**Tilting glass media bottle, 500 mL**

**Who needs it and why**
- Cell culture labs mix, filter, store and pipette media in reusable glass bottles.
- In a safety cabinet, hands pass over the open mouth of an upright bottle. Users want one that also rests tilted, so that the pipette comes in from the side.

**Use**
- Holds 500 mL upright and 400 mL tilted, with marks at each 100 mL for both positions, true within 25 mL.
- Stands unaided in both positions, empty or full, open or closed.
- Tilted, the neck leans at least 40° from vertical, and 400 mL stays at least 25 mm below the lip.
- Clear mouth of at least 38 mm.

**Size and mass**
- Closed height: at most 165 mm upright, and 160 mm tilted under a 200 mm sash opening.
- Width upright at most 140 mm; one gloved hand must span it at 95 mm or less.
- At most 550 g empty, with its closure.

**Loads and environment**
- Full vacuum (1 bar from outside) during filtration.
- Closes leaktight with at most 3.5 N·m and survives 4.5 N·m.
- Stays leaktight, also inverted, from room temperature down to −30 °C.
- Steam at 121 °C with the closure loosened by one turn: it must vent and stay on.
- Machine washing, 70% ethanol, dilute bleach.

**Must fit**
- Existing vented caps and filter adaptors: GL 56 thread to DIN 168-1, 56 mm major diameter, 4 mm pitch, one start, right hand.
- Silicone tag rings that seat on a neck 54 to 55 mm across.
- Round adhesive labels, 40 mm, on the closure.

**Volume and cost**
- 50,000 a year.
- Works cost of at most €10 complete. Processes and suppliers are open.

# The design

**Two ways to stand**

The bottle needs two stable rests and an easy move between them. A loose cradle would tilt any ordinary bottle, but it is a second article to wash, sterilise and pay for. A second flat on the bottle itself costs little per piece, so the bottle gets two bases.

The flat needs length, because the neck overhangs it. I first try a straight cylinder that a hand can span, 95 mm across. Its centre of mass, empty and closed, lies about 62 mm up. If a 45° flat starts 15 mm from the axis, it is (47.5 − 15) × 1.414 = 46 mm long, and the weight lands (62 − 15) × 0.707 = 33 mm along it. That leaves 13 mm to the far end and 15 mm upright, before any edge is rounded.

A low, wide bulb does better. At 124 mm across, the flat can start 26.5 mm from the axis and still be 50 mm long. The weight, about 61 mm up, lands some 24 mm along it. Both margins are then about 25 mm before rounding, so the bulb wins.

**How far to lean**

At 45° the lower lip is about 103 mm above the second base, and 400 mL reaches 67.8 mm, so 35 mm is left. A lean of 60° would suit the pipette, but the same lip would drop to 4.5 × sin 60° + 142 × cos 60° = 75 mm. The liquid would then have to stay under 50 mm, and this bulb needs more than 60 mm for 400 mL. I take 45°.

A 9 mm radius joins the two bases, and the hand rolls the bottle over it. The balance point is where the centre of mass passes over that radius's centre: atan(23/52), about 24° from upright when empty. Beyond it the bottle settles by itself.

**A bulb that a hand can hold**

A shoulder arc of 86 mm radius and a heel of 36 mm form the bulb. 124 mm is well past the 95 mm that a gloved hand must span, so front and back are cut flat, 83.6 mm apart, with 14 mm blends. The flats also give the scales a plane face.

**Vacuum against weight**

The flats are the weak place under vacuum. Each is about 80 mm across. With a 4.5 mm wall, a disc with clamped edges carries 0.75 × 0.1 × (40/4.5)² = 6 MPa, and one with simply supported edges about 9.5 MPa. The real edge lies between. Borosilicate is commonly held to about 7 MPa for long loads.

A wall of 3.5 mm would reach 9.8 MPa even when clamped. A wall of 6 mm would add about 120 g and break the mass limit. I keep 4.5 mm on the rest of the bulb. The two flats could cave in at that thickness, so they grow outwards to 5.3 mm: 1.2 × 0.1 × (40/5.3)² = 6.8 MPa, even with simply supported edges. With the blends round them that adds about 25 g. The sum assumes an even wall, and 5.2 mm already gives 7.1 MPa, so the drawing must set a least thickness for the flats. The vacuum still needs a proof test.

Borosilicate 3.3 expands about a third as much as soda-lime glass, which a wall this thick needs in repeated steam cycles.

**Standing without rocking**

A base that sags in the middle rocks. Both bases are therefore pushed up by 1.2 mm: a round dish 34 mm across in the main base, and an oval one of 34 × 50 mm in the second. Round each dish stand two rows of 60 dots, 0.3 mm high, which carry the bottle clear of the mould seam.

**Neck and mouth**

GL 56 fixes the thread. A bore of 44 mm leaves 3.8 mm of glass at the thinnest point, the waist under the thread. Above the thread a plain 53 mm pilot guides the cap on. A groove 54.4 mm across takes the tag ring, and the bead above it keeps the ring from riding up.

**Sealing without a liner**

A liner or a separate pouring ring would be one more piece to buy, fit and replace, and €10 has to cover the heavy glass as well. The cap therefore carries its own seals.

- **Plug.** It is 44.45 mm across with a 0.6 mm wall, and presses into the rounded lip. The bore varies by ±0.25 mm and the plug by ±0.12 mm, so the squeeze runs from 0.08 to 0.82 mm.
- **Rim ring.** At −30 °C the plug shrinks by about 44 × 50 × 0.00012 = 0.26 mm, and a small one lets go. A narrow ring outside it presses on the 2 mm flat of the rim. It doesn't depend on the bore, and the skirt, which shrinks more than the shorter ring, draws it tighter.

The cap's thread engages for 2.5 turns. The neck's thread runs 2 mm further down, and the skirt's lugs stay about 2 mm clear of the bead, so nothing but the seals stops the cap. The lead angle is atan(4/(π × 54.6)) = 1.3°, well below any friction angle here, so the thread holds itself.

The plug ends 2.1 mm below the rim. One turn lifts the cap 4 mm, which clears the plug by 1.9 mm and leaves 1.5 turns engaged.

**Making the glass**

At 50,000 a year the bottle is blown in a split iron mould. The mould parts through the neck's axis and the widest section, so both grip faces lie square to the opening direction. The dishes and dots would lock in two mould halves. They are pressed in while the glass is hot, as are the bore and the rounded lip. Annealing follows.

Nothing is ground, which saves an operation and suits the cost aim; the plug's squeeze takes up the spread of a hot-formed bore. The ticks are only 0.15 mm deep with round bottoms, because glass bears no sharp notch.

**Making the cap**

Polyethylene softens too near 121 °C; medical polypropylene stands it, and resists bleach and ethanol. The cap is injection-moulded in one piece.

Pulling it off a solid core would stretch the skirt by 2 × 1.35/53.3 = 5% at the thread, against a closed top, so the core unscrews. Eighteen ribs and five lugs under the skirt keep the cap from turning meanwhile. The ribs widen upward to 64 mm, and the mould parts at the top chamfer. The flat top, 56.6 mm across, takes the label.

**Putting it together**

There are no bought parts. The annealed bottle is checked for bore, rim, thread and rocking on both bases. The cap is checked for flash on its seals, then screwed down until its ring is clamped on the rim.

**Check against the brief**

Use:
- Volumes: met, 500 mL upright at 77.7 mm and 400 mL tilted at 67.8 mm, both within the bulb. Accuracy of the marks is to be tested, since it depends on an even wall.
- Standing: met. The centre of mass stays at least 12 mm inside the dots of either base, by estimate.
- Lean: met, 45° against 40°. Liquid below the lip: met, 35 mm against 25 mm.
- Mouth: met, 43.75 mm at the smallest, against 38 mm.

Size and mass:
- Height: met, 148.3 mm upright (limit 165 mm) and about 144 mm tilted (limit 160 mm).
- Width and grip: met, 124 and 83.6 mm, against 140 and 95 mm.
- Mass: met, about 505 g of the 550 g allowed (218 cm³ of glass × 2.23, plus nearly 20 g of cap).

Loads and environment:
- Vacuum: to be tested, on the 5.3 mm flats.
- Closing torque: to be tested; I expect about 2.9 N·m. The 4.5 N·m overload is also to be tested, because wet threads would press the ring's tip harder.
- Leaktightness, warm and at −30 °C, also inverted: to be tested.
- Venting at one turn: met, 1.9 mm clear, less the thread's small play; 1.5 turns still hold the cap.
- Washing and wiping: met by both materials.

Fits and cost:
- GL 56: met in size; the fit is to be tested with a gauge, and with the existing vented caps and filter adaptors.
- Tag ring and label: met, 54.4 mm (54 to 55 mm asked) and 56.6 mm (for 40 mm labels).
- Works cost: not costed; glass, cap and tooling have to be priced at 50,000 a year against the €10. One-piece cap, built-in seals and unground glass serve it.

Two trade-offs remain. In deep cold a small or aged plug leaves the ring to seal alone; if it leaks at −30 °C, the plug needs more squeeze. The cap has no pressure relief, so the user must loosen it before autoclaving; steamed tight, the bottle can burst. The cap must carry a moulded warning to loosen it by one turn, which isn't in the model yet.

design.py (build123d, millimetres) builds the pieces and their assembly, and ends with product, the parts list, where each made piece names the folder of its shop programs. Its other words: bodies: what moves as one, the first standing still; joints: a tree, each at 0 in the pose drawn; holds_by: the pair that keeps a setting, or hand, or load; stops: copies that meet at the end of a range; rocks: how it rocks; order: each copy with the way it comes from, and how far; show: about six seconds of the product at work; comes_out: pulls right out; yearly: how many are made in a year; spec: the ratings, loads, sizes and flows of such a product; tolerances: datums, sizes and fits that matter, by piece.

FILE: design.py
"""Two-position glass media bottle, 500 mL: it stands upright, or rests at 45 degrees for pipetting."""
from math import cos, radians, sqrt, tan

from build123d import *


# Bulb, upright: the main base at z = 0, the neck along z
BODY_R, BELLY_Z = 62, 42
SHOULDER_R, HEEL_R = 86, 36
DEPTH, FACE_BLEND = 83.6, 14  # across the two grip faces
WALL, FACE_WALL = 4.5, 5.3  # the grip faces are thicker, against vacuum
TILT, TILT_BLEND = 45, 9
TILT_BASE_X = 26.5  # where the planes of the two bases meet
# Both bases are pushed up in the middle, and stand on a stippled ring
PUSH_UP, DISH_R = 1.2, 120
OVAL_X, OVAL_R = 24.8, 260  # the second base's dish is oval: its middle, and its radius from front to back
DOTS, DOT_ROWS = 60, (1.2, 3)
DOT_R, DOT_TIP, DOT_H = 0.7, 0.3, 0.3

# Neck
NECK_Z, NECK_BLEND, BEAD_BLEND = 104, 3, 1.5
GROOVE_R, GROOVE_Z = 27.2, 115.5
BEAD_R, BEAD_Z = 30.3, 117.7
WAIST_R, WAIST_Z = 25.8, 123.2
RIM_Z, RIM_EDGE = 142, 1
BORE_R, LIP_R = 22, 1.5  # one smooth bore, whose rounded lip leads the plug in and is its seat
THREAD_D, PITCH, THREAD_L = 56, 4, 12  # GL 56 to DIN 168-1, right hand, one start
CORE_R, PILOT, FLANK = 26.5, 3, 1  # above the thread the neck is at the core's size, and guides the cap on
TURNS = 2.5  # of the cap's thread; the neck's runs half a turn further down, so that only the seals stop the cap
THREAD_R, THREAD_Z = THREAD_D / 2, RIM_Z - PILOT - THREAD_L

TICK_L, TICK_R, TICK_H = 9.5, 0.4, 0.15  # shallow and round-bottomed: glass bears no sharp notch
UPRIGHT_X, UPRIGHT_LEVELS = -3.5, (23.5, 37.1, 50, 63.2, 77.7)
TILTED_X, TILTED_LEVELS = 10, (27.3, 42.3, 55.2, 67.8)

# Cap: the skirt's lower edge at z = 0
CAP_H, TOP_R = 24.5, 28.3
SKIRT_R, DRAFT = 30.5, 1
RIBS, RIB_R, RIB_Z = 18, 32, 8.5  # the ribs grow out of the skirt at RIB_Z, and reach RIB_R at the chamfer
RIB_CREST, RIB_ROOT, RIB_H, FLUTE_R = 1.2, 9.6, 1.7, 9
LUGS, LUG_W, LUG_H, LUG_T, LUG_DRAFT = 5, 4.8, 1.3, 1.5, 10
CAP_TURN = -99  # where the first lug stands when the cap is tight
PANEL, MOUTH_R, LEAD_IN, ROOT_BLEND = 2.5, 28.5, 0.6, 0.4
# Two seals hang from the ceiling: a plug in the lip, and a ring on the rim, which the thread clamps and the cold draws tighter
RING_H, RING_ROOT, RING_LAND, RING_BLEND = 3.5, 1.4, 0.5, 0.2
PLUG_WALL, NOSE_L, NOSE_IN = 0.6, 0.6, 0.2  # the plug ends just past the lip, so that half a turn vents the bottle
SQUEEZE = 0.45  # on the plug's diameter; where frost or age takes it away, the ring seals alone
CEILING = CAP_H - PANEL
RING_Z, RING_R = CEILING - RING_H, (BORE_R + LIP_R + CORE_R - RIM_EDGE) / 2
PLUG_Z, PLUG_R = RING_Z - LIP_R, BORE_R + SQUEEZE / 2
CAP_THREAD_Z = RING_Z - PILOT - PITCH * TURNS
CHAMFER_Z = CAP_H - (RIB_R - TOP_R)

TILT_BASE = Plane(Pos(TILT_BASE_X, 0, 0) * Rot(0, -TILT, 0))
OVAL = TILT_BASE.location * Pos(OVAL_X, 0, 0)
FRONT, BACK = Plane.XZ.offset(DEPTH / 2), Plane.XZ.offset(-DEPTH / 2)
UP = (Align.CENTER, Align.CENTER, Align.MIN)


def flask(inset, neck):
    """The bulb with a neck of these corners (r, z, blend): the glass's outside, or with an inset the room in it."""
    with BuildPart() as body:
        with BuildSketch(Plane.XZ) as half:
            with Locations((BODY_R - SHOULDER_R, BELLY_Z)):
                Circle(SHOULDER_R - inset)
            with Locations((0, inset)):
                Rectangle(2 * BODY_R, RIM_Z, align=Align.MIN, mode=Mode.INTERSECT)
            fillet(half.vertices().sort_by(Axis.X)[-1], HEEL_R - inset)
            Polygon((0, NECK_Z), (neck[0][0], NECK_Z), *[(r, z) for r, z, _ in neck], (0, RIM_Z), align=None)
            fillet(half.vertices().filter_by(lambda v: v.Y > NECK_Z).sort_by(Axis.Y)[0], NECK_BLEND + inset)
            for r, z, blend in neck:
                if blend:
                    fillet(half.vertices().sort_by_distance((r, z))[0], blend)
        revolve(axis=Axis.Z)
        # Two grip faces and the second base
        for flat, blend, wall in ((FRONT.reverse(), FACE_BLEND, FACE_WALL), (BACK, FACE_BLEND, FACE_WALL), (TILT_BASE, TILT_BLEND, WALL)):
            split(bisect_by=flat.offset(inset * wall / WALL))
            fillet(body.faces().filter_by(flat).sort_by(Axis(flat.origin, flat.z_dir))[0].edges(), blend - inset)
    return body.part


def push_up(body, inset):
    """The body with a round dish in its main base and an oval one in its second."""
    with BuildPart() as dished:
        add(body)
        with Locations((0, 0, PUSH_UP - DISH_R)):
            Sphere(DISH_R + inset, rotation=(0, 90, 0), mode=Mode.SUBTRACT)
        with Locations(OVAL * Pos(0, 0, PUSH_UP - OVAL_R)):
            Torus(OVAL_R - DISH_R, DISH_R + inset, rotation=(0, 90, 0), mode=Mode.SUBTRACT)
    return dished.part


def stipple(base, across):
    """The places of the dots round a base's dish, which has this radius from front to back."""
    half_x, half_y = sqrt(2 * PUSH_UP * DISH_R), sqrt(2 * PUSH_UP * across)
    rows = [Edge.make_ellipse(half_x + gap, half_y + gap) for gap in DOT_ROWS]
    return [base * Pos(row @ ((dot + shift) / DOTS)) * Pos(0, 0, -DOT_H) for row, shift in zip(rows, (0.25, 0.75)) for dot in range(DOTS)]


def outside():
    """The glass's outside, as the mould forms it."""
    neck = [(GROOVE_R, GROOVE_Z, BEAD_BLEND), (BEAD_R, BEAD_Z, BEAD_BLEND), (WAIST_R, WAIST_Z, BEAD_BLEND),
            (WAIST_R, THREAD_Z - 1.5 * FLANK, FLANK), (THREAD_R, THREAD_Z, 0), (THREAD_R, RIM_Z - PILOT, 0),
            (CORE_R, RIM_Z - PILOT + FLANK, FLANK), (CORE_R, RIM_Z, RIM_EDGE)]
    foot = (TILTED_X - TILT_BASE_X) * tan(radians(TILT))
    ticks = [Pos(UPRIGHT_X, level) for level in UPRIGHT_LEVELS]
    ticks += [Pos(TILTED_X, foot + level / cos(radians(TILT))) * Rot(0, 0, TILT) for level in TILTED_LEVELS]
    with BuildPart() as tick:
        with BuildSketch():
            SlotOverall(TICK_L + TICK_R, 2 * TICK_R)
            split(bisect_by=Plane.XZ)
        revolve(axis=Axis.X)
    with BuildPart() as body:
        add(flask(0, neck))
        with Locations(*[FRONT.offset(TICK_R - TICK_H).location * place for place in ticks]):
            add(tick, mode=Mode.SUBTRACT)
    return body.part


def room():
    """What the bottle holds."""
    return push_up(flask(WALL, [(BORE_R, RIM_Z, 0)]), WALL)


def make_bottle():
    with BuildPart() as bottle:
        add(push_up(outside(), 0))
        add(room(), mode=Mode.SUBTRACT)
        fillet(bottle.faces().sort_by(Axis.Z)[-1].inner_wires()[0].edges(), LIP_R)
        with Locations(*stipple(Location(), DISH_R), *stipple(OVAL, OVAL_R)):
            Cone(DOT_TIP, DOT_R, DOT_H, align=UP)
    return bottle.part


def make_cap():
    slope = tan(radians(DRAFT))
    lean = (RIB_R - SKIRT_R - RIB_Z * slope) / (CHAMFER_Z - RIB_Z)
    crest = RIB_R + lean * (CAP_H - CHAMFER_Z)
    # One grip rib with hollow flanks, which sinks into the skirt on its way down
    with BuildPart() as rib:
        with BuildSketch(Plane.XY.offset(CAP_H)):
            with BuildLine():
                flank = RadiusArc((crest, RIB_CREST / 2), (crest - RIB_H, RIB_ROOT / 2), FLUTE_R)
                Polyline(flank @ 1, (TOP_R, RIB_ROOT / 4), (TOP_R, 0), (crest, 0), flank @ 0)
            make_face()
            mirror(about=Plane.XZ)
        extrude(amount=CAP_H - RIB_Z + 1, dir=(-lean, 0, -1))
    with BuildPart() as cap:
        Cone(SKIRT_R, SKIRT_R + CAP_H * slope, CAP_H, align=UP)
        with PolarLocations(0, RIBS, start_angle=180 / RIBS):
            add(rib)
        # Top chamfer
        with BuildSketch(Plane.XZ):
            Polygon((TOP_R - 1, CAP_H + 1), (RIB_R + 2, CHAMFER_Z - 2), (RIB_R + 2, CAP_H + 1), align=None)
        revolve(axis=Axis.Z, mode=Mode.SUBTRACT)
        # Mouth, GL 56 thread, rim ring, and the plug with its nose
        ring = [(RING_R + RING_ROOT / 2, CEILING), (RING_R + RING_LAND / 2, RING_Z), (RING_R - RING_LAND / 2, RING_Z), (RING_R - RING_ROOT / 2, CEILING)]
        plug = [(PLUG_R, CEILING), (PLUG_R, PLUG_Z), (PLUG_R - NOSE_IN, PLUG_Z - NOSE_L),
                (PLUG_R - PLUG_WALL, PLUG_Z - NOSE_L), (PLUG_R - PLUG_WALL - (CEILING - PLUG_Z) * slope, CEILING)]
        with BuildSketch(Plane.XZ) as hollow:
            Polygon((0, 0), (MOUTH_R, 0), (MOUTH_R - CAP_THREAD_Z * slope, CAP_THREAD_Z - LEAD_IN), (THREAD_R, CAP_THREAD_Z), (THREAD_R, CEILING),
                    *ring, *plug, (0, CEILING), align=None)
            fillet(hollow.vertices().group_by(Axis.Y)[-1].sort_by(Axis.X)[1:], ROOT_BLEND)
            fillet([hollow.vertices().sort_by_distance(corner)[0] for corner in ring[1:3]], RING_BLEND)
        revolve(axis=Axis.Z, mode=Mode.SUBTRACT)
        # Lugs, which hold the cap while its core unscrews
        with BuildSketch():
            with PolarLocations(SKIRT_R, LUGS):
                Rectangle(LUG_W, LUG_W)
            Circle(SKIRT_R, mode=Mode.INTERSECT)
            Circle(SKIRT_R - LUG_T, mode=Mode.SUBTRACT)
        extrude(amount=-LUG_H, taper=LUG_DRAFT)
    return cap.part


POSE = Pos(0, 0, DOT_H) * TILT_BASE.location.inverse()  # resting on the second base


def posed(x, y, z):
    return list((POSE * Pos(x, y, z)).position)


if __name__ == "__main__":
    assembly = Compound(children=[
        POSE * make_bottle(),  # Bottle-1
        POSE * Pos(0, 0, RIM_Z - RING_Z) * Rot(0, 0, CAP_TURN) * make_cap(),  # Cap-1
    ])

# Both threads are round ridges, 1.35 high, with 0.6 of play on the diameter, and clear beyond their ends; here they are plain at one size
NECK_THREAD = {"male": True, "d": THREAD_D, "pitch": PITCH, "from": [0, 0, THREAD_Z], "to": [0, 0, THREAD_Z + THREAD_L]}
CAP_THREAD = {"male": False, "d": THREAD_D, "pitch": PITCH, "from": [0, 0, CAP_THREAD_Z], "to": [0, 0, CAP_THREAD_Z + PITCH * TURNS]}
NECK_AXIS = list(Plane(POSE).z_dir)
CAP_LIFT = 32  # the cap is clear of the neck
FREE, OFF = 360 * TURNS, 360 * CAP_LIFT / PITCH  # the thread lets go at FREE; the straight lift from there is given as further turns
VENT = 360  # the plug is clear above the rim, and a turn and a half still hold the cap
ON_BORE = [BORE_R, 0, RIM_Z - 2 * LIP_R]
SERVICE_C = [-40, 140]
PAIR = ["Cap-1", "Bottle-1"]
ON_CAP = {"grip": "Cap-1", "at": posed(0, -RIB_R, RIM_Z), "hold": "Bottle-1", "source": "worked"}
ON_BOTTLE = {"grip": "Bottle-1", "at": posed(0, -DEPTH / 2, 80), "by": ["weight"], "source": "worked"}
UNSCREW = [[0, 1500], [10, 750], [45, 450], [85, 10]]  # the ring leaves the rim, then the plug leaves the lip

product = {
    "name": "Two-position glass media bottle, 500 mL",
    "yearly": 50000,
    "pieces": {
        "Bottle": {"folder": "bottle", "material": "borosilicate glass 3.3", "finish": "clear", "threads": [NECK_THREAD]},
        "Cap": {"folder": "cap", "material": "PP medical", "finish": "white plastic", "threads": [CAP_THREAD]},
    },
    "bodies": {"bottle": ["Bottle-1"], "cap": ["Cap-1"]},
    "joints": [{"name": "cap", "type": "screw", "on": "bottle", "moves": "cap", "at": posed(0, 0, RIM_Z), "axis": NECK_AXIS,
                "pitch": PITCH, "range": [0, OFF], "comes_out": True, "holds_by": PAIR}],
    "stops": [{"joint": "cap", "at": 0, "between": PAIR}],
    # No rocker: it rests on a base at each end, and a hand rolls it over the rounded edge between them
    "rocks": {"axis": [0, 1, 0], "centre": [TILT_BLEND * tan(radians(TILT / 2)), 0, TILT_BLEND + DOT_H], "range": [-TILT, 0]},
    "order": [{"put": ["Bottle-1"]}, {"put": ["Cap-1"], "from": NECK_AXIS, "travel": CAP_LIFT}],
    "show": [{"move": {"rock": -TILT}, "seconds": 1}, {"move": {"rock": 0}, "seconds": 1},
             {"move": {"cap": OFF}, "seconds": 2.2}, {"move": {"cap": 0}, "seconds": 2.2}],
    "tolerances": {
        "Bottle": {"datums": [[RING_R, 0, RIM_Z], ON_BORE], "features": [{"at": ON_BORE, "size": [-0.25, 0.25]}]},
        "Cap": {"features": [{"at": [PLUG_R, 0, PLUG_Z + NOSE_L], "size": [-0.12, 0.12]}]},
    },
    "spec": {
        "size": [153, DEPTH, 143.5], "grams": 505,
        "mates": [["Bottle-1", "GL56 neck"], ["Cap-1", "GL56 cap"]],
        "wetted": PAIR, "meets": ["water", "ethanol", "bleach", "autoclave"], "range_c": SERVICE_C, "celsius": SERVICE_C,
        "loads": [{"in": "Bottle-1", "bar": -1}, {"joint": "cap", "newton_metres": 4.5}],
        "acts": [
            {"act": "lift", "mate": "bench", **ON_BOTTLE, "curve": [[0, 0], [1, 4.9], [100, 4.9]]},  # empty
            {"act": "screw cap open", "joint": "cap", "from": 0, "to": FREE, **ON_CAP, "by": [PAIR], "curve": [*UNSCREW, [FREE, 5]]},
            {"act": "take cap off", "mate": "GL56 neck", **ON_CAP, "by": ["weight"], "curve": [[0, 0.2], [CAP_LIFT - PITCH * TURNS, 0.2]]},
            # Tilting is a roll on the bench, with no joint: these two curves run over degrees, with 400 mL
            {"act": "tilt", "mate": "bench", **ON_BOTTLE, "curve": [[0, 2.5], [26, 0], [TILT, -1.9]]},
            {"act": "stand upright", "mate": "bench", **ON_BOTTLE, "curve": [[0, 1.9], [TILT - 26, 0], [TILT, -2.5]]},
            {"act": "screw cap close", "joint": "cap", "from": FREE, "to": 0, **ON_CAP, "by": [PAIR],
             "curve": [[FREE, 5], [85, 10], [45, 550], [10, 800], [0, 2900]]},
            {"act": "loosen cap for autoclaving", "joint": "cap", "from": 0, "to": VENT, **ON_CAP, "by": [PAIR], "curve": [*UNSCREW, [VENT, 5]]},
        ],
    },
}
